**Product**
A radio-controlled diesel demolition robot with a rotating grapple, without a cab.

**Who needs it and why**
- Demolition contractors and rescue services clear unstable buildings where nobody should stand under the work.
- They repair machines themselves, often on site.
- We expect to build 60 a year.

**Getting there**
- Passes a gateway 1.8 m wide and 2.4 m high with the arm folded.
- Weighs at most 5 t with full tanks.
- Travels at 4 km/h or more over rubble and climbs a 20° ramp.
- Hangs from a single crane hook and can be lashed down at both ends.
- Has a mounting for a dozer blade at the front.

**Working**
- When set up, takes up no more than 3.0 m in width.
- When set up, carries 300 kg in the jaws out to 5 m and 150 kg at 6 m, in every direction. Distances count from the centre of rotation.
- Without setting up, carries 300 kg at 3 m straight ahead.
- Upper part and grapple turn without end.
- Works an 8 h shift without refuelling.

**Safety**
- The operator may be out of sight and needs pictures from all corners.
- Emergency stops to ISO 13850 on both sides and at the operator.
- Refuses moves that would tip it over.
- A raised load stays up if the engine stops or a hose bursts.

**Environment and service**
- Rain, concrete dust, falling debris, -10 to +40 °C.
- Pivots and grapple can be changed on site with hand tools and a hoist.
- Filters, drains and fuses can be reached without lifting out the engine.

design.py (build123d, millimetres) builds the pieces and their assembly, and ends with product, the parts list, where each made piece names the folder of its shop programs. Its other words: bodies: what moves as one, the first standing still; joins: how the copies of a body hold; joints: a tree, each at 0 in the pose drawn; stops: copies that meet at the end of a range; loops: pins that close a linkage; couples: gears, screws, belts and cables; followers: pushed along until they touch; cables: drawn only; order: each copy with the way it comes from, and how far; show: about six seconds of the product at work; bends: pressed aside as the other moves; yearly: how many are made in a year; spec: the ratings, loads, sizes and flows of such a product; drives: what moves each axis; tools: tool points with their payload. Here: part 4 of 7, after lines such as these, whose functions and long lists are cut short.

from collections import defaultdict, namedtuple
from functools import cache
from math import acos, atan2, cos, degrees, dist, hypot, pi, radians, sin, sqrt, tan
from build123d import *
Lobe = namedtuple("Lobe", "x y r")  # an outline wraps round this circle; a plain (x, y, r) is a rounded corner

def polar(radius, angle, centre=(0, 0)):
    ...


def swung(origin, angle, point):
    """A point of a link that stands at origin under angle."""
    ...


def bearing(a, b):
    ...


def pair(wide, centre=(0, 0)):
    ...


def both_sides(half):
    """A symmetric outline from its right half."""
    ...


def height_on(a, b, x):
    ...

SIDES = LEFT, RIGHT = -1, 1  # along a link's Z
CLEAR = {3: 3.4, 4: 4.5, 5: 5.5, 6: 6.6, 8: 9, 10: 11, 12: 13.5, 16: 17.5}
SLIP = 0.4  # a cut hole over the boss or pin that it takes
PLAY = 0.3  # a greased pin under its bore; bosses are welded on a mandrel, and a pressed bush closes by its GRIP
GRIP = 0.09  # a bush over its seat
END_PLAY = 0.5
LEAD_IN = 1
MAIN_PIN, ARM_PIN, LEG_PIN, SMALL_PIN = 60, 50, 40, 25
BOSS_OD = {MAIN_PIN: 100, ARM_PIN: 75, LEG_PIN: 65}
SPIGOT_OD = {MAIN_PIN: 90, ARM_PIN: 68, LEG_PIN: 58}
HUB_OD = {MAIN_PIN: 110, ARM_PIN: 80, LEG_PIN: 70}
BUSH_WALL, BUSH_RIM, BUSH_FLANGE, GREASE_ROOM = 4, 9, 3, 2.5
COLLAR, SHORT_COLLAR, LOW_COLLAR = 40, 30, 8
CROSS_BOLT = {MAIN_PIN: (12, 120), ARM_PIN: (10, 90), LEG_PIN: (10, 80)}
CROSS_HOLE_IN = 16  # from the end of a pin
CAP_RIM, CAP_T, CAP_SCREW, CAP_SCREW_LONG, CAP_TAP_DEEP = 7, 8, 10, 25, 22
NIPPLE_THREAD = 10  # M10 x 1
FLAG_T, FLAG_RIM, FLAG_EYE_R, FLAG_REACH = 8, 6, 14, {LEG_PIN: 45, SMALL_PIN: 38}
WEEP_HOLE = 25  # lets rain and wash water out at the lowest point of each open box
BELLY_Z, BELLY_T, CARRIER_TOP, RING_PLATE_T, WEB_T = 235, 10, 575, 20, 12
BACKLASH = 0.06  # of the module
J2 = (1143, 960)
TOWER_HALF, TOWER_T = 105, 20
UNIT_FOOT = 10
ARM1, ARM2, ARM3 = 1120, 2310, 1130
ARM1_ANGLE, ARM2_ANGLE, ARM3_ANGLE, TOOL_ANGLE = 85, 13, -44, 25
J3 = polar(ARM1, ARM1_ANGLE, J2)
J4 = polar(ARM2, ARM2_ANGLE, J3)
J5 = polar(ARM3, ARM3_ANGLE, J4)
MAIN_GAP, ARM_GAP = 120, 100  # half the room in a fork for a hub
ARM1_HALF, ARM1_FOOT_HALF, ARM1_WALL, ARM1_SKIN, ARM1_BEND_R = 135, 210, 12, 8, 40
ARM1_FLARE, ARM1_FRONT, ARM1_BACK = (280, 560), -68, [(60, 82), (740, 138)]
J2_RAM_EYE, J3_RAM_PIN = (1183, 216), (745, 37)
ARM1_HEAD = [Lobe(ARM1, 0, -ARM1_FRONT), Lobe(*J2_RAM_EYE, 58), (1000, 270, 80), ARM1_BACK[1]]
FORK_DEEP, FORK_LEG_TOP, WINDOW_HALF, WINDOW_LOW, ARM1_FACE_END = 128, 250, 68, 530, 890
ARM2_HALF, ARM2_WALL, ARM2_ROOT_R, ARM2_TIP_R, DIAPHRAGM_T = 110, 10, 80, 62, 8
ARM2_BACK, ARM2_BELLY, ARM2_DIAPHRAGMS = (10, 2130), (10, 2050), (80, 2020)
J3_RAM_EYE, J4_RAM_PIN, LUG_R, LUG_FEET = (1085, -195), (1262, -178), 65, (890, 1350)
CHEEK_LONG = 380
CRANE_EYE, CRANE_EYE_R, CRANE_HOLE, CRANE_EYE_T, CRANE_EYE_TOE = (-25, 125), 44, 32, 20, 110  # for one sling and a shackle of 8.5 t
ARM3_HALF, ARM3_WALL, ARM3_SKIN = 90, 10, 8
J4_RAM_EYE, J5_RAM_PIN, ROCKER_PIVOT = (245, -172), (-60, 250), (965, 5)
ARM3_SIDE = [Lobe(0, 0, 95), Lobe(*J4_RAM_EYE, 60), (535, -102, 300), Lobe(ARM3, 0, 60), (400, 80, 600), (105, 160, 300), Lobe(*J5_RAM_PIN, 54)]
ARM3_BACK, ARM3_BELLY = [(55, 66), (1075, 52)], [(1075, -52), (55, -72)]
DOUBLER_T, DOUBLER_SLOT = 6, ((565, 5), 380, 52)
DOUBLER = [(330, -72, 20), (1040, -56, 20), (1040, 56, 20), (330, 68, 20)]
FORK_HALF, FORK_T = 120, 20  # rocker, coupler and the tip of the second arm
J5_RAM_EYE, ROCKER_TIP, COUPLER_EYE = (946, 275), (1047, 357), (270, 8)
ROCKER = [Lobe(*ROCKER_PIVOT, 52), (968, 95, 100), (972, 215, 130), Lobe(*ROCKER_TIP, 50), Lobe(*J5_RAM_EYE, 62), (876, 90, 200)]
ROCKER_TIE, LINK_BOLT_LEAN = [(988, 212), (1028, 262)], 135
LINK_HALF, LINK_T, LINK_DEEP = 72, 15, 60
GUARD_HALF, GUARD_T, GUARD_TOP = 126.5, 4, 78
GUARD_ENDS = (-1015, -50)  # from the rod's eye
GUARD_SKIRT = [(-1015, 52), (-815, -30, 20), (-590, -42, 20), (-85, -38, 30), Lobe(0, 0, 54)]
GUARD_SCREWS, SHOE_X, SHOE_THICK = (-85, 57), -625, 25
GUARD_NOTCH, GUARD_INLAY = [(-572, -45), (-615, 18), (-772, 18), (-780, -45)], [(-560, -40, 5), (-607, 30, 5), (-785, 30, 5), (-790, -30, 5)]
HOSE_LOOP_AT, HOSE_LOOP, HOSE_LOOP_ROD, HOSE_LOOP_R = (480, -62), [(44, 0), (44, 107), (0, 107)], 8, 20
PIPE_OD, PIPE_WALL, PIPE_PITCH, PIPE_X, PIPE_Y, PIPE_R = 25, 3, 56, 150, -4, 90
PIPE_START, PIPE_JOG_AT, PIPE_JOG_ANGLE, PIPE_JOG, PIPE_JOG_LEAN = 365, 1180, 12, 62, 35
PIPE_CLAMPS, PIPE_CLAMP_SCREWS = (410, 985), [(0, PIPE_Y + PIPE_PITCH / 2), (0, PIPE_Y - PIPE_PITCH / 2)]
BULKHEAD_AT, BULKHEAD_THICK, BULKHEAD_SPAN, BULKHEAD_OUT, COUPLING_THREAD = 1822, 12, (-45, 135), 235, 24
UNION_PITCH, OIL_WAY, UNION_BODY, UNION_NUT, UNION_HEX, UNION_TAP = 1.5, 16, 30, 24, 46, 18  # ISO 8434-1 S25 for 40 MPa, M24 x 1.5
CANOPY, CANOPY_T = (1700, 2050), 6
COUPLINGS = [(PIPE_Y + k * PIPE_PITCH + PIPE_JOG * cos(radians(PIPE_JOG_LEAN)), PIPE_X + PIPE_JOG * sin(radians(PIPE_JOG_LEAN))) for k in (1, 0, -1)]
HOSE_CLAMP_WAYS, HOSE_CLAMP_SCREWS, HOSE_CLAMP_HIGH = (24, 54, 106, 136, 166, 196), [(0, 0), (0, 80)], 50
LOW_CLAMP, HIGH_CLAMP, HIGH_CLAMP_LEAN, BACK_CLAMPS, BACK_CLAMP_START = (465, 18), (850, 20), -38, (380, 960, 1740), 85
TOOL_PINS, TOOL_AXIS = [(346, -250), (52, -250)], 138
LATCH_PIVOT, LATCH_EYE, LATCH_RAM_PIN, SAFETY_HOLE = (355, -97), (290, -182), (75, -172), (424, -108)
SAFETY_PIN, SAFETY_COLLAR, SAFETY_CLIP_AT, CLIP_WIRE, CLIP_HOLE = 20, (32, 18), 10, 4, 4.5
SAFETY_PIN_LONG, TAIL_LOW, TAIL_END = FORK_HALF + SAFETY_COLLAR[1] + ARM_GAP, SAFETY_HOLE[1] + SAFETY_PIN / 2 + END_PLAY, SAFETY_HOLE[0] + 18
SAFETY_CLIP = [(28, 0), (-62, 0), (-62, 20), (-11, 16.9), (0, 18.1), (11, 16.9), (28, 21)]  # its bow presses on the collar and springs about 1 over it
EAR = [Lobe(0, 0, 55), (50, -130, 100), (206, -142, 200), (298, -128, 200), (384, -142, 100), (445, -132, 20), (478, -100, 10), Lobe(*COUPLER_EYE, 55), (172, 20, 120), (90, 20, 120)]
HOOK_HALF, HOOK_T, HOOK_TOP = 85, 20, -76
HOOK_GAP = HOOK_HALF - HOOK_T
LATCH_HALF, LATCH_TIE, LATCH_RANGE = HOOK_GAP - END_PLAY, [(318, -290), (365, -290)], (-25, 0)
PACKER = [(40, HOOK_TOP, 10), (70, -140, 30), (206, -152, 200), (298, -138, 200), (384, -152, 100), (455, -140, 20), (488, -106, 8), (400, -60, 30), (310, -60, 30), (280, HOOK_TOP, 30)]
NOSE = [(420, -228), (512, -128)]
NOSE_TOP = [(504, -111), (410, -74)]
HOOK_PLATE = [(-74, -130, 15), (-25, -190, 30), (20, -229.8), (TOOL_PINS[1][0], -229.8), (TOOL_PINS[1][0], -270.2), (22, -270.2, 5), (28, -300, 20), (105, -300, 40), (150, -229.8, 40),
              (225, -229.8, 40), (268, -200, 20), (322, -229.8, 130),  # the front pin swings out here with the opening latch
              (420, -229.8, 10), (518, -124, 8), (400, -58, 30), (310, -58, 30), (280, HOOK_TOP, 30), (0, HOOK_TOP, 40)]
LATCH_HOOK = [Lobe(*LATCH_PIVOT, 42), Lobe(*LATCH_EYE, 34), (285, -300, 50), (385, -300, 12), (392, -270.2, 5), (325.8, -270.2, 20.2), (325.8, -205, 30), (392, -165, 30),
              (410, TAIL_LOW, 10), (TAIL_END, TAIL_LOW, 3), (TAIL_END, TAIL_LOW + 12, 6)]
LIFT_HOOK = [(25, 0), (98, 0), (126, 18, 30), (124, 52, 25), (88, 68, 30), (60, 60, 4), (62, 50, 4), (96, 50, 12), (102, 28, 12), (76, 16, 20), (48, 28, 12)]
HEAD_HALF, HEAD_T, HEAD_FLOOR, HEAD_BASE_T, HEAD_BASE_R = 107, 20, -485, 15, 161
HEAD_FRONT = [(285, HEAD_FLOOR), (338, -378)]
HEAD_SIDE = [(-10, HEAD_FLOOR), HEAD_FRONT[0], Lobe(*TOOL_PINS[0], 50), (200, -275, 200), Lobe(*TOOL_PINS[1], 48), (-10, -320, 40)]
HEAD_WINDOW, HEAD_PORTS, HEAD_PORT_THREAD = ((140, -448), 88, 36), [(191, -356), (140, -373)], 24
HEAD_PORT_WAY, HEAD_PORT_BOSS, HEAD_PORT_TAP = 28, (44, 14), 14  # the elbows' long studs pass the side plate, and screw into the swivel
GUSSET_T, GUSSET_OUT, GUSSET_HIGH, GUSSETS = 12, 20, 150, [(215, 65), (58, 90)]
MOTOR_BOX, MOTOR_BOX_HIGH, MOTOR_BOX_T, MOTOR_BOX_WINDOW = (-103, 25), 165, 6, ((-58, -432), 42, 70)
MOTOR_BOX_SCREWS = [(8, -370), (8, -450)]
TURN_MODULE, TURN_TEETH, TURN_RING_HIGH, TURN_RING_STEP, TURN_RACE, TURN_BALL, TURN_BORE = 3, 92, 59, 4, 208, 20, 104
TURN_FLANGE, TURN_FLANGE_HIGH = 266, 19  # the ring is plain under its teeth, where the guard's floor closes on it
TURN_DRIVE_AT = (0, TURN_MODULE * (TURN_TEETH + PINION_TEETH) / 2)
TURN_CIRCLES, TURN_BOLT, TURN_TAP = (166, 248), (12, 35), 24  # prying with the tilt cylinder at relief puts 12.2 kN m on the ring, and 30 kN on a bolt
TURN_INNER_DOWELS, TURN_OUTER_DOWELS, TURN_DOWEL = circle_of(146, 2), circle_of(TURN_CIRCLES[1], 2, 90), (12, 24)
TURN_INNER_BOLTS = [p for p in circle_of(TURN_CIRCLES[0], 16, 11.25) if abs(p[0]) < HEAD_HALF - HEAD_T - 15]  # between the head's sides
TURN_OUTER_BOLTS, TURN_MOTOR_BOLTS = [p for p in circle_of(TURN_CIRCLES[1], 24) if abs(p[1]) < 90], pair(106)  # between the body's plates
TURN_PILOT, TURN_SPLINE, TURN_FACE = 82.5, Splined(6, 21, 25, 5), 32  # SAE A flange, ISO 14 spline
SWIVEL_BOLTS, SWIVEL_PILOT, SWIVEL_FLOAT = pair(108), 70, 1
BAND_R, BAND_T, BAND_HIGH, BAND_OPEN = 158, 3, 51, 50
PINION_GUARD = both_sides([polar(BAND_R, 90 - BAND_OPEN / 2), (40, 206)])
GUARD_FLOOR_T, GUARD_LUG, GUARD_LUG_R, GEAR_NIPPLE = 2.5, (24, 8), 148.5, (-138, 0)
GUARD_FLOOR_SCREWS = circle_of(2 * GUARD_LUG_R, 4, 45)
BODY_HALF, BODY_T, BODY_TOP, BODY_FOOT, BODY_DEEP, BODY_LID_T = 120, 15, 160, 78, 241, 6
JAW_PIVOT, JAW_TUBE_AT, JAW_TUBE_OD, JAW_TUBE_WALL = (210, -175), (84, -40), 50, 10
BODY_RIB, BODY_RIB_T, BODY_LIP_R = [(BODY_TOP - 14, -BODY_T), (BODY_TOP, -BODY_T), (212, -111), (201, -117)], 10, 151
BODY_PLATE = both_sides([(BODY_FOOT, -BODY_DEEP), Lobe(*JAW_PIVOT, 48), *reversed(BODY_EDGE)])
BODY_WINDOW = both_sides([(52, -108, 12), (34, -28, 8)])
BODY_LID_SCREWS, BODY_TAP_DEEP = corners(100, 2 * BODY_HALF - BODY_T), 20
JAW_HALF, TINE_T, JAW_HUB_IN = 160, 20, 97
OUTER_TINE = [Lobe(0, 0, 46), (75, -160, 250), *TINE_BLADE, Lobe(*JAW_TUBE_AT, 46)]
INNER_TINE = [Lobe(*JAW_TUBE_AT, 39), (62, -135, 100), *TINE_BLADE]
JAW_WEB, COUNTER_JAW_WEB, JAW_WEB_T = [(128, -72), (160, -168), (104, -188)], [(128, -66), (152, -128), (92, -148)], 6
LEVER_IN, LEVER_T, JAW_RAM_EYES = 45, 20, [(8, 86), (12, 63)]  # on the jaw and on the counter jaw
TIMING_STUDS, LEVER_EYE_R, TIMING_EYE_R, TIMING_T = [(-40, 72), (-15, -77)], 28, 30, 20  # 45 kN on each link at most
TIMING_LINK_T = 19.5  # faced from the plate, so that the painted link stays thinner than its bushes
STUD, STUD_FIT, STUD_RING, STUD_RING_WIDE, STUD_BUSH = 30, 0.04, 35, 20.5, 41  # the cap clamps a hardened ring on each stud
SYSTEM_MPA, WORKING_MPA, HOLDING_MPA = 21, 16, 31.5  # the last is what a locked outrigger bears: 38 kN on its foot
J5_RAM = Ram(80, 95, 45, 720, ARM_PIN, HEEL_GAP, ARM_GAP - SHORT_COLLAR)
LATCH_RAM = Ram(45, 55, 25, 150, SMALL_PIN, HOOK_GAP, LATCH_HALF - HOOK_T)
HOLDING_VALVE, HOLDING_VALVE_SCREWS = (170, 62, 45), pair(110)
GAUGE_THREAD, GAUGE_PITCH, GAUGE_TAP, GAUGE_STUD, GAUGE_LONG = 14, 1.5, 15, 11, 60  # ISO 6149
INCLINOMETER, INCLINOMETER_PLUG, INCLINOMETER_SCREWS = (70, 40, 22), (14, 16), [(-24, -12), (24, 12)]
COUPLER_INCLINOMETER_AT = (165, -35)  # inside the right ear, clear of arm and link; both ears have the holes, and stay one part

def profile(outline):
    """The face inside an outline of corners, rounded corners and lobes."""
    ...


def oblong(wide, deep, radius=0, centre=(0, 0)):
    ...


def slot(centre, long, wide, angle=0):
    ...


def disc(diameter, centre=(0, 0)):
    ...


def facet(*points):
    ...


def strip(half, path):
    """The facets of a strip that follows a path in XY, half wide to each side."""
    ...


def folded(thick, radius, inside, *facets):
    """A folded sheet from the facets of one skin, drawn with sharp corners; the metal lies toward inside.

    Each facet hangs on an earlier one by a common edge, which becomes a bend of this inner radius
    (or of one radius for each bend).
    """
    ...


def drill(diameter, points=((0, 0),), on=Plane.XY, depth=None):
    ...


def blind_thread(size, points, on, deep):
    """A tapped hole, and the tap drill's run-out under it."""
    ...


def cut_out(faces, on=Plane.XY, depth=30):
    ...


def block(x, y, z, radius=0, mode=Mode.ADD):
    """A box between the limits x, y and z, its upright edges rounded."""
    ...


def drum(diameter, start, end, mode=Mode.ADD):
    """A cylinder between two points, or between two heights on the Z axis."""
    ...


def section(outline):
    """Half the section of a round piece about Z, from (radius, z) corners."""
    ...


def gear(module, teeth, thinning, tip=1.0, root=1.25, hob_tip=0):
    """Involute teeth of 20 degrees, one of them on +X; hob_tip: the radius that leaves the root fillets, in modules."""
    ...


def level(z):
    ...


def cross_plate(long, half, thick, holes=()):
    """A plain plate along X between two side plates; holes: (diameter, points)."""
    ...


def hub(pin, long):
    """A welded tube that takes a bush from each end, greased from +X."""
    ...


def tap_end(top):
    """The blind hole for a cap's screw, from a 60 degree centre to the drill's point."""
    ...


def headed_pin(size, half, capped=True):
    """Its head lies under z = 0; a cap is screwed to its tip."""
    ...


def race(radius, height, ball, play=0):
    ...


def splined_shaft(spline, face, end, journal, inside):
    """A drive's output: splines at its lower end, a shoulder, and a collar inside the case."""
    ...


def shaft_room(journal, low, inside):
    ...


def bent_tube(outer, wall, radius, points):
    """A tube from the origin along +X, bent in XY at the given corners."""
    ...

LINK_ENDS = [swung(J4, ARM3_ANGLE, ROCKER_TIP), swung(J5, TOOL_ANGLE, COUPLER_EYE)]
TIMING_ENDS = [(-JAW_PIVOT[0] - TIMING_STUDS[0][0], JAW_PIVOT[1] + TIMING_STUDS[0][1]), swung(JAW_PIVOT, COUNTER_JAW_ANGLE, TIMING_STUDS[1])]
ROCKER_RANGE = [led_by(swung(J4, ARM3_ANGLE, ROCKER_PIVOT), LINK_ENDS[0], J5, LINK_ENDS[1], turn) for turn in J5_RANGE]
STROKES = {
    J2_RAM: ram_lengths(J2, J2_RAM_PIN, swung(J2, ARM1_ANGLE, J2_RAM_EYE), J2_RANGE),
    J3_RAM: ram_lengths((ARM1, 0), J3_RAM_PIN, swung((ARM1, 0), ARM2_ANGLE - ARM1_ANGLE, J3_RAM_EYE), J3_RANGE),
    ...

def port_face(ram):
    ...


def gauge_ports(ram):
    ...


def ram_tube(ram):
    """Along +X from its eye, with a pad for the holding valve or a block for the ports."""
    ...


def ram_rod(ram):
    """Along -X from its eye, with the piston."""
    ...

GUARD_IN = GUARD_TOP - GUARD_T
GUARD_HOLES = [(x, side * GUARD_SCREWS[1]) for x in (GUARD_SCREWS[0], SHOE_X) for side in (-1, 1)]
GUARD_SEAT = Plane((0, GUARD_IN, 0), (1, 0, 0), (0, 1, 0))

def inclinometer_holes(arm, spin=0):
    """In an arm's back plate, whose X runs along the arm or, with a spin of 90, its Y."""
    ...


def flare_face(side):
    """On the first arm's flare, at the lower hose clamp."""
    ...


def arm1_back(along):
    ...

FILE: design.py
def make_arm_1_side_right():
    low, high = ARM1_FLARE
    with BuildPart() as part:
        add(folded(ARM1_WALL, ARM1_BEND_R, (0, 0, 0),
                   Pos(0, 0, ARM1_HALF) * profile([(high, ARM1_FRONT), *ARM1_HEAD, arm1_back(high)]),
                   facet((high, ARM1_FRONT, ARM1_HALF), (*arm1_back(high), ARM1_HALF), (*arm1_back(low), ARM1_FOOT_HALF), (low, ARM1_FRONT, ARM1_FOOT_HALF)),
                   Pos(0, 0, ARM1_FOOT_HALF) * profile([Lobe(0, 0, -ARM1_FRONT), (low, ARM1_FRONT), arm1_back(low), ARM1_BACK[0]])))
        drill(SPIGOT_OD[MAIN_PIN] + SLIP, [(0, 0), (ARM1, 0)])
        drill(SPIGOT_OD[ARM_PIN] + SLIP, [J2_RAM_EYE, J3_RAM_PIN])
        drill(8, [swung(HIGH_CLAMP, HIGH_CLAMP_LEAN, p) for p in HOSE_CLAMP_SCREWS])
        drill(8, HOSE_CLAMP_SCREWS, flare_face(RIGHT), 2 * ARM1_WALL)
    return part.part


def make_arm_1_side_left():
    return mirror(make_arm_1_side_right(), Plane.XY)


def forked(start, scale_, notch, *top):
    """The outline (across, along) of a plate that lies on both sides of the first arm."""
    low, high = ((u - start) * scale_ for u in ARM1_FLARE)
    return profile(both_sides([(ARM1_HALF, notch, 40), (ARM1_HALF, 0), (ARM1_FOOT_HALF, 0), (ARM1_FOOT_HALF, low, 50), (ARM1_HALF, high, 50), *top]))


def make_arm_1_face():
    with BuildPart() as part:
        extrude(forked(0, 1, FORK_DEEP, (ARM1_HALF, ARM1_FACE_END, 25), (WINDOW_HALF, ARM1_FACE_END, 30), (WINDOW_HALF, WINDOW_LOW, WINDOW_HALF - 3)), ARM1_SKIN)
    return part.part


def make_arm_1_back():
    (start, _), (end, _) = ARM1_BACK
    with BuildPart() as part:
        extrude(forked(start, dist(*ARM1_BACK) / (end - start), FORK_DEEP - start, (ARM1_HALF, dist(*ARM1_BACK))), ARM1_SKIN)
        drill(6, inclinometer_holes(0, 90))
    return part.part


def make_fork_cheek():
    with BuildPart() as part:
        extrude(profile([Lobe(0, 0, -ARM1_FRONT), (FORK_LEG_TOP, ARM1_FRONT), arm1_back(FORK_LEG_TOP), ARM1_BACK[0]]), ARM1_WALL)
        drill(SPIGOT_OD[MAIN_PIN] + SLIP)
    return part.part


FORK_CROWN = [(FORK_DEEP + 2 * ARM1_SKIN, ARM1_FRONT), (FORK_DEEP + 2 * ARM1_SKIN, arm1_back(FORK_DEEP + ARM1_SKIN)[1])]
CROWN_WEEPS = [(along, 0) for along in (WEEP_HOLE, dist(*FORK_CROWN) - WEEP_HOLE)]  # for the arm leaning forward and back


def make_fork_crown():
    return cross_plate(dist(*FORK_CROWN), ARM1_HALF, ARM1_SKIN, [(WEEP_HOLE, CROWN_WEEPS)])


# ================================================================ second arm
def arm2_edge(along, side=1, more=0.01):
    return along, side * (height_on((0, ARM2_ROOT_R), (ARM2, ARM2_TIP_R), along) + more)


def make_arm_2_side_right():
    with BuildPart() as part:
        extrude(profile([Lobe(0, 0, ARM2_ROOT_R), Lobe(ARM2, 0, ARM2_TIP_R)]), ARM2_WALL)
        drill(HUB_OD[MAIN_PIN] + SLIP)
        drill(SPIGOT_OD[ARM_PIN] + SLIP, [(ARM2, 0)])
    return part.part


def make_arm_2_side_left():
    with BuildPart() as part:
        add(make_arm_2_side_right())
        drill(8, [swung((u, 0), 0, p) for u in PIPE_CLAMPS for p in PIPE_CLAMP_SCREWS])
    return part.part


def make_arm_2_back():
    return cross_plate(ARM2_BACK[1] - ARM2_BACK[0], ARM2_HALF, ARM2_WALL, [(8, [swung((u, BACK_CLAMP_START), 180, p) for u in BACK_CLAMPS for p in HOSE_CLAMP_SCREWS]), (6, inclinometer_holes(1))])


def make_arm_2_belly():
    return cross_plate(ARM2_BELLY[1] - ARM2_BELLY[0], ARM2_HALF, ARM2_WALL)


def make_root_diaphragm():
    return cross_plate(2 * arm2_edge(ARM2_DIAPHRAGMS[0], more=-0.1)[1], ARM2_HALF - ARM2_WALL, DIAPHRAGM_T)


def make_tip_diaphragm():
    return cross_plate(2 * arm2_edge(ARM2_DIAPHRAGMS[1], more=-0.1)[1], ARM2_HALF - ARM2_WALL, DIAPHRAGM_T)


def make_arm_2_cheek():
    with BuildPart() as part:
        extrude(profile([Lobe(0, 0, ARM2_TIP_R), Lobe(60 - CHEEK_LONG, 0, ARM2_TIP_R - 15)]), FORK_HALF - ARM2_HALF)
        drill(SPIGOT_OD[ARM_PIN] + SLIP)
    return part.part


def make_cylinder_lug():
    rear, front = (arm2_edge(u, -1, ARM2_WALL + 0.02) for u in LUG_FEET)
    with BuildPart() as part:
        extrude(profile([rear, Lobe(*J3_RAM_EYE, LUG_R), Lobe(*J4_RAM_PIN, LUG_R), front]), TOWER_T)
        drill(SPIGOT_OD[ARM_PIN] + SLIP, [J3_RAM_EYE, J4_RAM_PIN])
    return part.part


def make_crane_eye():
    """Saddled on the hub, with a toe on the back plate."""
    heel, toe = (arm2_edge(u, more=ARM2_WALL + 0.02) for u in (ARM2_BACK[0] - END_PLAY, CRANE_EYE_TOE))
    with BuildPart() as part:
        extrude(profile([(-50, 22), (heel[0], 22), heel, toe, (toe[0], toe[1] + 10), Lobe(*CRANE_EYE, CRANE_EYE_R)]), CRANE_EYE_T)
        drill(HUB_OD[MAIN_PIN] + 0.1)
        drill(CRANE_HOLE, [CRANE_EYE])
    return part.part


def make_coupling_plate():
    low, high = BULKHEAD_SPAN
    with BuildPart() as part:
        extrude(profile([(low, ARM2_HALF), (low, BULKHEAD_OUT, 25), (high, BULKHEAD_OUT), (high, ARM2_HALF)]), BULKHEAD_THICK)
        drill(COUPLING_THREAD + 2, COUPLINGS)
    return part.part


def make_canopy():
    with BuildPart() as part:
        block(CANOPY, (ARM2_HALF - 2 * CANOPY_T, BULKHEAD_OUT + 5), (0, CANOPY_T), 8)
    return part.part


def make_canopy_rib():
    with BuildPart() as part:
        extrude(profile([*(arm2_edge(u, more=ARM2_WALL + 0.02) for u in CANOPY), *((u, BULKHEAD_SPAN[1]) for u in reversed(CANOPY))]), CANOPY_T)
    return part.part


JOG_START = PIPE_JOG_AT - PIPE_START
PIPE_PATH = [(JOG_START, 0), (JOG_START + PIPE_JOG / tan(radians(PIPE_JOG_ANGLE)), PIPE_JOG), (BULKHEAD_AT - UNION_BODY - PIPE_START, PIPE_JOG)]


def make_oil_pipe():
    return bent_tube(PIPE_OD, PIPE_WALL, PIPE_R, PIPE_PATH)


def make_hose_loop():
    with BuildPart() as part:
        with BuildLine():
            FilletPolyline((0, 0), *HOSE_LOOP, radius=HOSE_LOOP_R)
        with BuildSketch(Plane.YZ):
            Circle(HOSE_LOOP_ROD / 2)
        sweep()
    return part.part


def pipe_clamp_half(high):
    """The pipes' axes lie on z = 0, the half below."""
    with BuildPart() as part:
        block((-15, 15), (PIPE_Y - 82, PIPE_Y + 82), (-high, 0), 3)
        drill(PIPE_OD, [(PIPE_Y + k * PIPE_PITCH, 0) for k in (-1, 0, 1)], Plane.YZ)
        drill(CLEAR[8], PIPE_CLAMP_SCREWS)
    return part.part


CLAMP_CAP = 20


def make_pipe_clamp_base():
    return pipe_clamp_half(PIPE_X - ARM2_HALF)


def make_pipe_clamp_cap():
    return pipe_clamp_half(CLAMP_CAP)


HOSE_CLAMP_UP = 27


def make_hose_clamp():
    with BuildPart() as part:
        block((-10, 10), (-12, HOSE_CLAMP_WAYS[-1] + 18), (0, HOSE_CLAMP_HIGH), 3)
        drill(26, [(y, HOSE_CLAMP_UP) for y in HOSE_CLAMP_WAYS], Plane.YZ)
        drill(CLEAR[8], HOSE_CLAMP_SCREWS)
    return part.part


def make_pipe_union():
    """The pipe ends at z = 0, in the nut below."""
    with BuildPart() as part:
        drum(UNION_HEX - 5, -UNION_NUT, UNION_BODY)
        for z, long in ((-UNION_NUT, UNION_NUT - 2), (8, UNION_BODY - 8)):
            with BuildSketch(level(z)):
                RegularPolygon(UNION_HEX / 2, 6, major_radius=False)
            extrude(amount=long)
        drill(OIL_WAY)
        drum(PIPE_OD, -UNION_NUT, 0, Mode.SUBTRACT)
        drill(COUPLING_THREAD, on=level(UNION_BODY), depth=UNION_TAP + 3)
    return part.part


def coupling(long):
    """Its stud goes through the coupling plate into the pipe's union; sleeves and hexagons in front."""
    with BuildPart() as part:
        drum(COUPLING_THREAD, -BULKHEAD_THICK - UNION_TAP, 0)
        drum(30, 0, long)
        for z in range(0, long - 40, 62):
            with BuildSketch(level(z)):
                RegularPolygon(18, 6, major_radius=False)
            extrude(amount=18)
            drum(40, z + 24, z + 54)
    return part.part


COUPLING_LONG = 215


def make_quick_coupling():
    with BuildPart() as part:
        add(coupling(COUPLING_LONG))
        drill(OIL_WAY)
    return part.part


def make_spare_coupling():
    return coupling(170)


# ================================================================ third arm and tilt linkage
def make_arm_3_side():
    with BuildPart() as part:
        extrude(profile(ARM3_SIDE), ARM3_WALL)
        drill(HUB_OD[ARM_PIN] + SLIP, [(0, 0), ROCKER_PIVOT, (ARM3, 0)])
        drill(SPIGOT_OD[ARM_PIN] + SLIP, [J4_RAM_EYE, J5_RAM_PIN])
    return part.part


def make_arm_3_doubler():
    with BuildPart() as part:
        extrude(profile(DOUBLER), DOUBLER_T)
        cut_out([slot(*DOUBLER_SLOT)])
        drill(HUB_OD[ARM_PIN] + SLIP, [ROCKER_PIVOT])
    return part.part


def make_arm_3_back():
    return cross_plate(dist(*ARM3_BACK), ARM3_HALF - ARM3_WALL, ARM3_SKIN, [(6, inclinometer_holes(2))])


def make_arm_3_belly():
    return cross_plate(dist(*ARM3_BELLY), ARM3_HALF - ARM3_WALL, ARM3_SKIN, [(40, [(ARM3_BELLY[0][0] - ROCKER_PIVOT[0], 0)])])  # the hole reaches a grease nipple


HEEL_AT = ARM3_BACK[0][0] + 2 * DIAPHRAGM_T
HEEL_DIAPHRAGM = [(HEEL_AT, height_on(*ARM3_BELLY, HEEL_AT) + 0.05), (HEEL_AT, height_on(*ARM3_BACK, HEEL_AT) - 0.05)]


def make_heel_diaphragm():
    return cross_plate(dist(*HEEL_DIAPHRAGM), ARM3_HALF - ARM3_WALL, DIAPHRAGM_T)


def make_rocker_plate():
    with BuildPart() as part:
        extrude(profile(ROCKER), FORK_T)
        drill(SPIGOT_OD[ARM_PIN] + SLIP, [ROCKER_PIVOT, J5_RAM_EYE, ROCKER_TIP])
    return part.part


def make_rocker_tie():
    return cross_plate(dist(*ROCKER_TIE), ARM_GAP, WEB_T)


LINK = dist(*LINK_ENDS)


def make_link_cheek():
    horn = HUB_OD[ARM_PIN] / 2 - 9
    with BuildPart() as part:
        block((horn, LINK - horn), (-LINK_DEEP / 2, LINK_DEEP / 2), (0, LINK_T))
        drill(HUB_OD[ARM_PIN] + 0.1, [(0, 0), (LINK, 0)])
    return part.part


LINK_WEB = [(HUB_OD[ARM_PIN] / 2, LINK_DEEP / 2 - DIAPHRAGM_T), (LINK - HUB_OD[ARM_PIN] / 2, LINK_DEEP / 2 - DIAPHRAGM_T)]


def make_link_web():
    return cross_plate(dist(*LINK_WEB), LINK_HALF - LINK_T, DIAPHRAGM_T)


def make_cylinder_guard():
    top = [(x, GUARD_TOP) for x in GUARD_ENDS]
    with BuildPart() as part:
        cheeks = [Pos(0, 0, side * GUARD_HALF) * profile([*GUARD_SKIRT, *reversed(top)]) for side in (-1, 1)]
        add(folded(GUARD_T, 1.5 * GUARD_T, (0, 0, 0), *strip(GUARD_HALF, top), *cheeks))
        drill(ARM_PIN + SLIP)
        drill(CLEAR[8], GUARD_HOLES, GUARD_SEAT)
        cut_out([profile(GUARD_NOTCH)], depth=GUARD_HALF)
    return part.part


def make_guard_inlay():
    with BuildPart() as part:
        extrude(profile(GUARD_INLAY), GUARD_T)
    return part.part


SHOE_LOW, SHOE_HALF, SHOE_SEAT, SHOE_TAP = 22, 72, J5_RAM.od + 0.6, 20


def make_guard_shoe():
    with BuildPart() as part:
        block((-SHOE_HALF, SHOE_HALF), (SHOE_LOW, GUARD_IN), (0, SHOE_THICK))
        drill(SHOE_SEAT)
        blind_thread(8, pair(2 * GUARD_SCREWS[1], (0, SHOE_THICK / 2)), Plane.XZ.offset(-GUARD_IN), SHOE_TAP)
    return part.part


# ================================================================ coupler
def latch_holes():
    drill(LEG_PIN, [LATCH_PIVOT])
    drill(SAFETY_PIN, [SAFETY_HOLE])


def make_coupler_ear():
    with BuildPart() as part:
        extrude(profile(EAR), FORK_T)
        drill(SPIGOT_OD[ARM_PIN] + SLIP, [(0, 0), COUPLER_EYE])
        drill(6, [swung(COUPLER_INCLINOMETER_AT, 0, (x, -y)) for x, y in INCLINOMETER_SCREWS])
        latch_holes()
    return part.part


def make_coupler_packer():
    with BuildPart() as part:
        extrude(profile(PACKER), ARM_GAP - HOOK_HALF)
        latch_holes()
    return part.part


def make_hook_plate():
    with BuildPart() as part:
        extrude(profile(HOOK_PLATE), HOOK_T)
        drill(LEG_PIN + SLIP, [TOOL_PINS[1]])
        drill(SMALL_PIN, [LATCH_RAM_PIN])
        latch_holes()
    return part.part


def make_coupler_nose():
    with BuildPart() as part:
        add(cross_plate(dist(*NOSE), HOOK_GAP, WEB_T))
        cut_out([oblong(50, 96, 10, (dist(*NOSE) / 2 - 15, 0))])
    return part.part


def make_coupler_lid():
    with BuildPart() as part:
        add(cross_plate(dist(*NOSE_TOP), HOOK_GAP, WEB_T))
        cut_out([oblong(90, 2 * (HOOK_T + 3), 5, (dist(*NOSE_TOP), side * HOOK_GAP)) for side in SIDES])  # for the latch's tails
    return part.part


def make_safety_collar():
    outer, long = SAFETY_COLLAR
    with BuildPart() as part:
        drum(outer, 0, long)
        drill(SAFETY_PIN + END_PLAY)
        chamfer(part.edges().filter_by(GeomType.CIRCLE).group_by(Axis.Z)[-1], LEAD_IN)
        drill(CLIP_HOLE, [(0, SAFETY_CLIP_AT)], Plane.YZ)
    return part.part


def make_safety_pin():
    with BuildPart() as part:
        add(headed_pin(SAFETY_PIN, SAFETY_PIN_LONG / 2, capped=False))
        drill(CLIP_HOLE, [(0, SAFETY_COLLAR[1] - SAFETY_CLIP_AT)], Plane.YZ)
    return part.part


def make_safety_clip():
    with BuildPart() as part:
        with BuildLine():
            FilletPolyline(*SAFETY_CLIP, radius=1.5 * CLIP_WIRE)
        with BuildSketch(Plane.YZ.offset(SAFETY_CLIP[0][0])):
            Circle(CLIP_WIRE / 2)
        sweep()
    return part.part


def make_lifting_hook():
    with BuildPart() as part:
        extrude(profile(LIFT_HOOK), HOOK_T)
    return part.part


def make_latch_hook():
    with BuildPart() as part:
        extrude(profile(LATCH_HOOK), HOOK_T)
        drill(LEG_PIN, [LATCH_PIVOT])
        drill(SMALL_PIN, [LATCH_EYE])
    return part.part


def make_latch_tie():
    return cross_plate(dist(*LATCH_TIE), LATCH_HALF - HOOK_T, WEB_T)


def make_latch_cylinder():
    return ram_tube(LATCH_RAM)


def make_latch_rod():
    return ram_rod(LATCH_RAM)


# ================================================================ grapple
def make_head_base():
    front, rear = TOOL_AXIS - HEAD_FRONT[0][0] - 12, TOOL_AXIS - MOTOR_BOX[0] + 2
    with BuildPart() as part:
        extrude(disc(2 * HEAD_BASE_R) + oblong(2 * HEAD_HALF + 10, rear - front, 12, (0, (front + rear) / 2)), HEAD_BASE_T)
        drill(SWIVEL_PILOT + SLIP)
        drill(TURN_PILOT + SLIP, [TURN_DRIVE_AT])
        drill(CLEAR[TURN_BOLT[0]], TURN_INNER_BOLTS)
        drill(8, SWIVEL_BOLTS)
        drill(10, [swung(TURN_DRIVE_AT, 0, p) for p in TURN_MOTOR_BOLTS])
        drill(TURN_DOWEL[0], TURN_INNER_DOWELS)
        drill(NIPPLE_THREAD, [GEAR_NIPPLE])
    return part.part


def make_head_side_right():
    centre, wide, high = HEAD_WINDOW
    with BuildPart() as part:
        extrude(profile(HEAD_SIDE), HEAD_T)
        drill(SPIGOT_OD[LEG_PIN] + SLIP, TOOL_PINS)
        cut_out([oblong(wide, high, 10, centre)])
        drill(CLEAR[6], MOTOR_BOX_SCREWS)
    return part.part


def make_head_side_left():
    with BuildPart() as part:
        add(make_head_side_right())
        drill(HEAD_PORT_WAY, HEAD_PORTS)
    return part.part


def make_port_boss():
    with BuildPart() as part:
        drum(HEAD_PORT_BOSS[0], 0, HEAD_PORT_BOSS[1])
        drill(HEAD_PORT_WAY)
        chamfer(part.edges().filter_by(GeomType.CIRCLE).group_by(Axis.Z)[-1], LEAD_IN)
    return part.part


HEAD_GAP = HEAD_HALF - HEAD_T


def make_head_front():
    return cross_plate(dist(*HEAD_FRONT), HEAD_GAP, BELLY_T)


def make_head_gusset():
    with BuildPart() as part:
        extrude(profile([(0, 0), (GUSSET_HIGH, 0), (GUSSET_HIGH, 8), (0, GUSSET_OUT)]), GUSSET_T)
    return part.part


def make_ring_guard():
    with BuildPart() as part:
        revolve(section([(BAND_R - BAND_T, 0), (BAND_R, 0), (BAND_R, BAND_HIGH), (BAND_R - BAND_T, BAND_HIGH)]), Axis.Z, 360 - BAND_OPEN)
    return part.part


def make_pinion_guard():
    with BuildPart() as part:
        add(folded(BAND_T, BAND_T, (0, 0, 0), *strip(BAND_HIGH / 2, PINION_GUARD)))
    return part.part


def make_guard_lug():
    wide, thick = GUARD_LUG
    with BuildPart() as part:
        extrude(disc(2 * (BAND_R - BAND_T)) & oblong(20, wide, centre=(GUARD_LUG_R + 3.5, 0)), thick)
        drill(6, [(GUARD_LUG_R, 0)])
    return part.part


def make_guard_floor():
    with BuildPart() as part:
        extrude(disc(2 * BAND_R) + profile(PINION_GUARD), GUARD_FLOOR_T)
        drill(TURN_FLANGE + 2)
        drill(CLEAR[6], GUARD_FLOOR_SCREWS)
    return part.part


def make_motor_box():
    (back, front), low, half = MOTOR_BOX, HEAD_FLOOR + 1, HEAD_GAP - SLIP / 2
    top, clear = HEAD_FLOOR + MOTOR_BOX_HIGH, 2 * MOTOR_BOX_T + 1
    centre, wide, high = MOTOR_BOX_WINDOW
    with BuildPart() as part:
        add(folded(MOTOR_BOX_T, MOTOR_BOX_T, (0, low, 0), *strip(half, [(back, low), (back, top)]),
                   *[facet((back, low, z), (front, low, z), (front, top - clear, z), (back, top - clear, z)) for z in (-half, half)],
                   *strip(half - clear, [(back, top), (front - 40, top)])))
        drill(6, MOTOR_BOX_SCREWS)
        cut_out([oblong(wide, high, 8, centre)], depth=HEAD_HALF)
    return part.part


MANIFOLD_HALF = 38
ELBOW_UP, ELBOW_LEAN, ELBOW_STUD = 42, 60, HEAD_HALF - MANIFOLD_HALF
ELBOW_PATH = [(0, 0), polar(42, 110), polar(95, ELBOW_LEAN, polar(42, 110))]


def make_hose_elbow():
    start, knee, end = ((*p, ELBOW_UP) for p in ELBOW_PATH)
    with BuildPart() as part:
        drum(HEAD_PORT_THREAD, -ELBOW_STUD - HEAD_PORT_TAP, 0)
        drum(HEAD_PORT_WAY - 2, -ELBOW_STUD, ELBOW_UP)
        with BuildSketch(level(HEAD_PORT_BOSS[1] + 1)):
            RegularPolygon(16, 6, major_radius=False)
        extrude(amount=12)
        drum(32, HEAD_PORT_BOSS[1] + 13, ELBOW_UP + 16)
        drum(18, start, knee)
        add(Pos(knee) * Solid.make_sphere(10))
        drum(18, knee, end)
        drum(27, (*polar(45, ELBOW_LEAN, knee), ELBOW_UP), end)
    return part.part


def make_rotator_ring_inner():
    with BuildPart() as part:
        drum(TURN_RACE - 0.1, TURN_RING_STEP, TURN_RING_HIGH)
        race(TURN_RACE / 2, TURN_RING_HIGH / 2, TURN_BALL)
        drill(TURN_BORE)
        drill(TURN_BOLT[0], TURN_INNER_BOLTS, level(TURN_RING_HIGH), TURN_TAP)
        drill(TURN_DOWEL[0], TURN_INNER_DOWELS, level(TURN_RING_HIGH), TURN_DOWEL[1] - HEAD_BASE_T + 2)
    return part.part


def make_rotator_ring_outer():
    with BuildPart() as part:
        extrude(Pos(0, 0, TURN_FLANGE_HIGH) * gear(TURN_MODULE, TURN_TEETH, BACKLASH * TURN_MODULE), TURN_RING_HIGH - TURN_RING_STEP - TURN_FLANGE_HIGH)
        drum(TURN_FLANGE, 0, TURN_FLANGE_HIGH)
        drill(TURN_RACE)
        race(TURN_RACE / 2, TURN_RING_HIGH / 2, TURN_BALL, 0.05)
        drill(TURN_BOLT[0], TURN_OUTER_BOLTS, depth=TURN_TAP)
        drill(TURN_DOWEL[0], TURN_OUTER_DOWELS, depth=TURN_DOWEL[1] - BODY_T + 2)
    return part.part


TURN_SHAFT_END = -HEAD_BASE_T - TURN_RING_STEP - TURN_FACE + 1
BANJO, BANJO_UP, MOTOR_BLOCK_HALF, MOTOR_BANJO_Y, SWIVEL_BANJO_Y = 22, 65, 30, -32, -50


def banjos(half, y):
    """One on each side of a port block, for the hoses that run along the head's sides."""
    drum(BANJO, (-half - BANJO, y, BANJO_UP), (half + BANJO, y, BANJO_UP))


def make_rotator_motor():
    with BuildPart() as part:
        extrude(slot((0, 0), 130, 40) + disc(95), UNIT_FOOT)
        drum(TURN_PILOT, -8, 0)
        drum(78, 0, 150)
        block((-MOTOR_BLOCK_HALF, MOTOR_BLOCK_HALF), (-52, 0), (30, 90), 3)
        banjos(MOTOR_BLOCK_HALF, MOTOR_BANJO_Y)
        drill(CLEAR[10], TURN_MOTOR_BOLTS)
        shaft_room(30, -8, 50)
    return part.part


def make_rotator_shaft():
    return splined_shaft(TURN_SPLINE, TURN_FACE, TURN_SHAFT_END, 30, 50)


SWIVEL_SQUARE, SWIVEL_PORT_DOWN, SWIVEL_TOP = 40, BODY_T + 16, 152  # the spindle's ports lie a spanner's room under the grapple's top
SWIVEL_END = -HEAD_BASE_T - TURN_RING_HIGH - SWIVEL_PORT_DOWN - 13
SWIVEL_INLET_FACE = Plane((MANIFOLD_HALF, 0, 0), (0, 1, 0), (1, 0, 0))
SWIVEL_INLETS = [(TOOL_AXIS - x, y - HEAD_FLOOR) for x, y in HEAD_PORTS]


def make_swivel_body():
    with BuildPart() as part:
        extrude(slot((0, 0), 130, 24) + disc(86), UNIT_FOOT)
        drum(SWIVEL_PILOT, -60, 40)
        block((-MANIFOLD_HALF, MANIFOLD_HALF), (-76, 42), (40, SWIVEL_TOP), 3)  # solenoid manifold
        drum(36, (0, -118, 80), (0, -76, 80))
        banjos(MANIFOLD_HALF, SWIVEL_BANJO_Y)
        drill(HEAD_PORT_THREAD, SWIVEL_INLETS, SWIVEL_INLET_FACE, HEAD_PORT_TAP + 3)
        drill(CLEAR[8], SWIVEL_BOLTS)
        shaft_room(48, -60, 20)
    return part.part


def make_swivel_spindle():
    half = (-SWIVEL_SQUARE / 2, SWIVEL_SQUARE / 2)
    with BuildPart() as part:
        drum(48, -66, 20)
        drum(58, 10, 20)
        block(half, half, (SWIVEL_END, -66), 8)
    return part.part


def make_body_top():
    with BuildPart() as part:
        extrude(oblong(2 * BODY_TOP, 2 * (BODY_HALF + BODY_RIB_T)) + disc(2 * BODY_LIP_R), BODY_T)
        cut_out([oblong(SWIVEL_SQUARE + 2 * SWIVEL_FLOAT, SWIVEL_SQUARE + 2 * SWIVEL_FLOAT, 8)])
        drill(TURN_DOWEL[0], TURN_OUTER_DOWELS)
        drill(CLEAR[TURN_BOLT[0]], TURN_OUTER_BOLTS)
    return part.part


def make_body_plate():
    with BuildPart() as part:
        extrude(profile(BODY_PLATE), BODY_T)
        cut_out([profile(BODY_WINDOW)])
        drill(HUB_OD[LEG_PIN] + SLIP, both_sides([JAW_PIVOT]))
        blind_thread(8, [(x, BODY_T / 2) for x, y in BODY_LID_SCREWS if y > 0], Plane.XZ.offset(BODY_DEEP), BODY_TAP_DEEP)
    return part.part


def make_body_rib():
    with BuildPart() as part:
        extrude(profile(BODY_RIB), BODY_RIB_T)
    return part.part


def make_body_lid():
    with BuildPart() as part:
        extrude(oblong(2 * BODY_FOOT, 2 * BODY_HALF + 6, 4), BODY_LID_T)
        drill(CLEAR[8], BODY_LID_SCREWS)
    return part.part


JAW_FLAG_LEAN, RAM_FLAG_LEANS = bearing((0, 0), JAW_TUBE_AT), (-48, -20)  # the small flag passes the outer tine as its pin goes in
RAM_FLAG_SCREWS = [polar(FLAG_REACH[SMALL_PIN], lean, eye) for lean, eye in zip(RAM_FLAG_LEANS, JAW_RAM_EYES)]


def tine(outline, pivot=True):
    with BuildPart() as part:
        extrude(profile(outline), TINE_T)
        drill(JAW_TUBE_OD + SLIP, [JAW_TUBE_AT])
        if pivot:
            drill(LEG_PIN)
            drill(10, [polar(FLAG_REACH[LEG_PIN], JAW_FLAG_LEAN)])
    return part.part


def make_outer_tine():
    return tine(OUTER_TINE)


def make_inner_tine():
    return tine(INNER_TINE, pivot=False)


def make_jaw_cheek():
    return tine([Lobe(0, 0, 42), Lobe(*JAW_TUBE_AT, 44)])


def make_jaw_tube():
    with BuildPart() as part:
        Cylinder(JAW_TUBE_OD / 2, 2 * (JAW_HALF + LOW_COLLAR))
        drill(JAW_TUBE_OD - 2 * JAW_TUBE_WALL)
    return part.part


def jaw_web(half, path):
    with BuildPart() as part:
        add(folded(JAW_WEB_T, 1.5 * JAW_WEB_T, (0, 0, 0), *strip(half, path)))
    return part.part


SHORT_WEB_HALF = (JAW_HALF - 1.5 * TINE_T) / 2


def make_short_jaw_web():
    return jaw_web(SHORT_WEB_HALF, JAW_WEB)


def make_long_jaw_web():
    return jaw_web(BODY_HALF - TINE_T, COUNTER_JAW_WEB)

def jaw_lever(outline, k):
    with BuildPart() as part:
        extrude(profile(outline), LEVER_T)
        drill(JAW_TUBE_OD + SLIP, [JAW_TUBE_AT])
        drill(LEG_PIN)
        drill(SMALL_PIN, [JAW_RAM_EYES[k]])
        drill(10, [RAM_FLAG_SCREWS[k]])
        drill(STUD, [TIMING_STUDS[k]])
    return part.part


LEVER_PIVOT, LEVER_ROOT = Lobe(0, 0, 40), Lobe(*JAW_TUBE_AT, 38)


def make_jaw_lever():
    return jaw_lever([LEVER_PIVOT, LEVER_ROOT, Lobe(*JAW_RAM_EYES[0], LEVER_EYE_R), Lobe(*TIMING_STUDS[0], LEVER_EYE_R)], 0)


def make_counter_jaw_lever():
    return jaw_lever([LEVER_PIVOT, Lobe(*TIMING_STUDS[1], LEVER_EYE_R), LEVER_ROOT, Lobe(*RAM_FLAG_SCREWS[1], 18), Lobe(*JAW_RAM_EYES[1], LEVER_EYE_R)], 1)


STUD_TIP = STUD_RING_WIDE - END_PLAY


def make_timing_stud():
    """Welded through its lever, which lies under z = 0."""
    radius = (STUD - STUD_FIT) / 2
    with BuildPart() as part:
        revolve(section([(0, -LEVER_T), (radius - 2 * LEAD_IN, -LEVER_T), (radius, 2 * LEAD_IN - LEVER_T), (radius, STUD_TIP - LEAD_IN), (radius - LEAD_IN, STUD_TIP), *tap_end(STUD_TIP)]), Axis.Z)
    return part.part


def make_timing_ring():
    with BuildPart() as part:
        drum(STUD_RING, 0, STUD_RING_WIDE)
        drill(STUD)
        chamfer(part.edges().filter_by(GeomType.CIRCLE), LEAD_IN / 2)
    return part.part


def make_timing_bush():
    with BuildPart() as part:
        drum(STUD_BUSH + GRIP, 0, TIMING_T)
        drill(STUD_RING + PLAY / 2)
        chamfer(part.edges().filter_by(GeomType.CIRCLE), LEAD_IN / 2)
    return part.part


def timing_link(thick):
    ends = [(0, 0), (dist(*TIMING_ENDS), 0)]
    with BuildPart() as part:
        extrude(profile([Lobe(*p, TIMING_EYE_R) for p in ends]), thick)
        drill(STUD_BUSH, ends)
    return part.part


def make_timing_link():
    return timing_link(TIMING_LINK_T)


# ================================================================ assembly
PLACES, BODIES, STANDARD, JOINS, GROUPS = defaultdict(list), {"carrier": []}, {}, [], []
UP, FORE, PORT = Vector(0, 0, 1), Vector(0, -1, 0), Vector(1, 0, 0)
ACROSS, FLIP = Plane.XZ.location, Rot(180, 0, 0)
HALVES = Rot(0, 0, 0), Rot(0, 0, 180)
SIDE_WORD = {LEFT: "left", RIGHT: "right"}
X, Y, Z = (1, 0, 0), (0, 1, 0), (0, 0, 1)  # a piece's own axes; a Vector is a way in the machine


def link(origin, angle=0):
    """A link's frame in the arm's plane: X along it, Y above it, Z to the right."""
    return Plane((0, -origin[0], origin[1]), (0, -cos(radians(angle)), sin(radians(angle))), -PORT).location


SIDE, A1, A2, A3, TOOL = link((0, 0)), link(J2, ARM1_ANGLE), link(J3, ARM2_ANGLE), link(J4, ARM3_ANGLE), link(J5, TOOL_ANGLE)


def point(frame, *at):
    return tuple(round(c, 3) for c in (frame * Pos(*at)).position)


def heading(frame, way=Z, sense=1):
    turned = way if isinstance(way, Vector) else (frame * Pos(*way)).position - frame.position
    return tuple(round(sense * c, 6) for c in turned.normalized())


def facing(frame, at, wide, side, spin=0):
    """On a side face, Z outward."""
    return frame * Pos(*at, side * wide) * Rot(0, 0, spin) * (FLIP if side == LEFT else Pos())


def toward(frame, a, b):
    return frame * Pos(*a) * Rot(0, 0, bearing(a, b))


def between(frame, a, b):
    """Across the link from a to b, Z to the left of that way."""
    return toward(frame, a, b) * Rot(-90, 0, 0)


class Bench:
    """Where pieces go together in order: the machine, or a group that is built aside."""

    def __init__(self, body):
        self.body, self.steps = body, []

    def enter(self, name, place, body=None):
        PLACES[name].append(place)
        BODIES.setdefault(body or self.body, []).append(f"{name}-{len(PLACES[name])}")
        return f"{name}-{len(PLACES[name])}"

    def step(self, copies, way, travel, then=()):
        """then: further moves, from the place outward."""
        self.steps.append({"put": copies, **({"path": [tuple(move) for move in (Vector(way) * travel, *then)]} if then else {"from": tuple(way), "travel": travel})})

    def put(self, name, place, way=Z, sense=1, travel=300, body=None, then=(), **joins):
        copy = self.enter(name, place, body)
        self.step([copy], heading(place, way, sense), travel, then)
        JOINS.extend([copy, other, kind] for kind, others in joins.items() for other in others)
        return copy

    def unit(self, parts, way=Z, sense=1, travel=300):
        """The parts of one bought unit, each (name, place, body)."""
        copies = [self.enter(*part) for part in parts]
        self.step(copies, heading(parts[0][1], way, sense), travel)
        return copies

    def take(self, group, name, way=UP, travel=600, then=()):
        GROUPS.append({"group": name, "steps": group.steps})
        self.step([f"@{name}"], way, travel, then)

    def screws(self, kind, size, long, face, points=((0, 0),), body=None, then=()):
        name = f"{kind} M{size}x{long}"
        STANDARD[name] = f"{NORM[kind]} M{size}x{long}"
        self.step([self.enter(name, face * Pos(*p), body) for p in points], heading(face), long + 2, then)

    def nut(self, size, place, body=None, then=()):
        STANDARD[f"Lock nut M{size}"] = f"ISO7040 M{size}"
        self.put(f"Lock nut M{size}", place, travel=25, body=body, then=then)

    def plate(self, name, frame, outer, thick, side, **more):
        return self.put(name, frame * Pos(0, 0, outer - thick if side == RIGHT else -outer), Z, side, **more)

    def plates(self, name, frame, outer, thick, weld=(), inward=False):
        """A side plate on each side; weld: what both are welded to, or a function of the side's index."""
        return [self.put(name, frame * Pos(0, 0, outer - thick if side == RIGHT else -outer), Z, -side if inward else side, 30 if inward else 300,
                         weld=weld(k) if callable(weld) else weld) for k, side in enumerate(SIDES)]

    def bosses(self, name, frame, at, wide, *walls, spin=0):
        for k, side in enumerate(SIDES):
            self.put(name, facing(frame, at, wide, side, spin), travel=120, weld=[wall[k] for wall in walls])

    def hub(self, name, place, *walls):
        return self.put(name, place, weld=walls), place

    def bushes(self, name, hub, half, sides=SIDES, nipple=None, sealed=True, **way):
        """Pressed in after painting; nipple: the hub's diameter."""
        copy, place = hub
        for side in sides:
            self.put(name, facing(place, (0, 0), half - BUSH_FLANGE - END_PLAY, side), press=[copy], **{"travel": 70, **way})
            if sealed:
                self.put(name.replace("bush", "seal"), facing(place, (0, 0), half - (BUSH_FLANGE + END_PLAY) / 2, side), travel=10)
        if nipple:
            self.put("Grease nipple", place * Pos(nipple / 2, 0, 0) * Rot(0, 90, 0), travel=10)

    def bolted_pin(self, name, size, frame, at, half, spin=0, body=None, then=()):
        """A pin whose cross bolt goes through the left collar."""
        place = frame * Pos(*at) * Rot(0, 0, spin)
        self.put(name, place, Z, LEFT, 2 * half + 5, body)
        self.cross_bolt(size, place * Pos(0, 0, CROSS_HOLE_IN - half), body, then)

    def cross_bolt(self, size, place, body=None, then=()):
        """Along X, through a collar and its pin."""
        thread, long = CROSS_BOLT[size]
        head, nut = (place * Pos(k * BOSS_OD[size] / 2, 0) * Rot(0, k * 90, 0) for k in (1, -1))
        self.screws("Bolt", thread, long, head, body=body)
        self.nut(thread, nut, body, then)

    def flagged_pin(self, name, flag, size, face, half, body, ways=(), then=()):
        """A pin and its flag, welded aside; the flag lies on this face of the fork, along X."""
        pin, place = Bench(body), face * Pos(0, 0, FLAG_T / 2 - half)
        pin.put(flag, face, travel=20, weld=[pin.put(name, place)])
        for end, _ in ways:
            pin.put("Grease nipple", place * end.location, travel=10)
        self.take(pin, f"{name.lower()} of the {body}", heading(face), 2 * half + 20)
        self.screws("Bolt", 10, 25, face * Pos(FLAG_REACH[size], 0, FLAG_T), body=body, then=then)

    def pour(self, name, place, onto):
        copy = self.enter(name, place)
        self.steps.append({"put": [copy], "in_place": "poured"})
        JOINS.append([copy, onto, "glue"])

    def standard(self, name, norm, places, way=Z, sense=1, travel=25, outward=0):
        """outward: a second move, along each place's X."""
        STANDARD[name] = norm
        return [self.put(name, place, way, sense, travel, then=[Vector(heading(place, X)) * outward] if outward else ()) for place in places]

    def dowels(self, size, long, foot, points, plate, sense=1):
        """A round and a diamond dowel that stand in a plate, flush with its back at foot; they are driven from their tips' side, or with sense -1 from behind."""
        plain, relieved = (foot * Pos(*p) * Rot(0, 0, bearing((0, 0), p)) for p in points)
        pins = self.standard(f"Dowel {size}x{long}", f"ISO2338 {size}x{long}", [plain], Z, sense, long + 2) + [self.put(f"Diamond dowel {size}x{long}", relieved, Z, sense, long + 2)]
        JOINS.extend([pin, plate, "press"] for pin in pins)

    def cap(self, name, place, body=None):
        self.put(name, place, travel=10, body=body)
        self.screws("Bolt", CAP_SCREW, CAP_SCREW_LONG, place * Pos(0, 0, CAP_T), body=body)

    def capped_pin(self, name, cap, frame, at, half, side=LEFT, body=None):
        """A headed pin, its cap on the given side."""
        place = facing(frame, at, -half, side)
        self.put(name, place, Z, -1, 2 * half + 5, body)
        self.cap(cap, place * Pos(0, 0, 2 * half + END_PLAY), body)


NORM = {"Bolt": "ISO4017", "Cap screw": "ISO4762", "Button screw": "ISO7380"}
machine = Bench("carrier")
JOINTS, LOOPS, COUPLES, FOLLOWERS, DRIVES, STOPS, BENDS = [], [], [], [], [], [], []


def hinge(name, on, frame, at=(0, 0), turns=None, **more):
    JOINTS.append({"name": name, "type": "hinge", "on": on, "moves": name, "at": point(frame, *at), "axis": heading(frame), **({"range": turns} if turns else {}), **more})


def slide(name, on, frame, way, travel, **more):
    JOINTS.append({"name": name, "type": "slide", "on": on, "moves": name, "at": point(frame, 0, 0), "axis": heading(frame, way), "range": (0, travel), **more})


def loop(a, b, frame, at):
    LOOPS.append({"between": [a, b], "at": point(frame, *at), "axis": heading(frame)})


def cylinder(bench, name, joint, ram, frame, base, eye, on, to, way, sense=1, travel=200):
    """A cylinder between two pins of a frame: its pieces, its joints and its stops."""
    tube = toward(frame, base, eye)
    long, (closed, full) = dist(base, eye), STROKES[ram]
    parts = bench.unit([(f"{name} cylinder", tube, f"{joint} barrel"), (f"{name} rod", tube * Pos(long, 0), f"{joint} rod")], way, sense, travel)
    hinge(f"{joint} barrel", on, frame, base)
    JOINTS.append({"name": f"{joint} rod", "type": "slide", "on": f"{joint} barrel", "moves": f"{joint} rod", "at": point(tube, 0, 0), "axis": heading(tube, X),
                   "range": [round(closed - long - 1, 1), round(full - long + 1, 1)]})
    STOPS.extend({"joint": f"{joint} rod", "at": end, "between": parts} for end in JOINTS[-1]["range"])
    loop(f"{joint} rod", to, frame, eye)
    return parts, tube


def holding_valve(bench, ram, tube, body):
    face = tube * port_face(ram).location
    bench.put("Holding valve", face, travel=20, body=body)
    bench.screws("Cap screw", 8, 60, face * Pos(0, 0, HOLDING_VALVE[2]), HOLDING_VALVE_SCREWS, body)


def gauge_seats(ram, tube):
    face, points = gauge_ports(ram)
    return [tube * face.location * Pos(*p) for p in points]


def transducers(bench, ram, tube, body):
    for seat in gauge_seats(ram, tube):
        bench.put("Pressure transducer", seat, travel=GAUGE_STUD + 2, body=body)


def push(joint, parts, ram, pivot, base, eye, speed, pulls=False, gain=1):
    """A cylinder's drive: its force at working and at relief pressure, on its lever."""
    area = pi / 4 * (ram.bore ** 2 - pulls * ram.rod ** 2)
    lever = gain * dist(pivot, eye) * abs(sin(radians(bearing(pivot, eye) - bearing(base, eye)))) / 1000
    DRIVES.append({"joint": joint, "by": parts, "rated": round(WORKING_MPA * area * lever, -2), "peak": round(SYSTEM_MPA * area * lever, -2), "speed": speed, "brake": True})


def motor_torque(cm3, ratio, mpa):
    return round(0.8 * cm3 * mpa / (2 * pi) * ratio, -1)


def turn(joint, parts, cm3, ratio, mpa, speed, brake=True):
    DRIVES.append({"joint": joint, "by": parts, "rated": motor_torque(cm3, ratio, mpa[0]), "peak": motor_torque(cm3, ratio, mpa[1]), "speed": speed, "brake": brake})
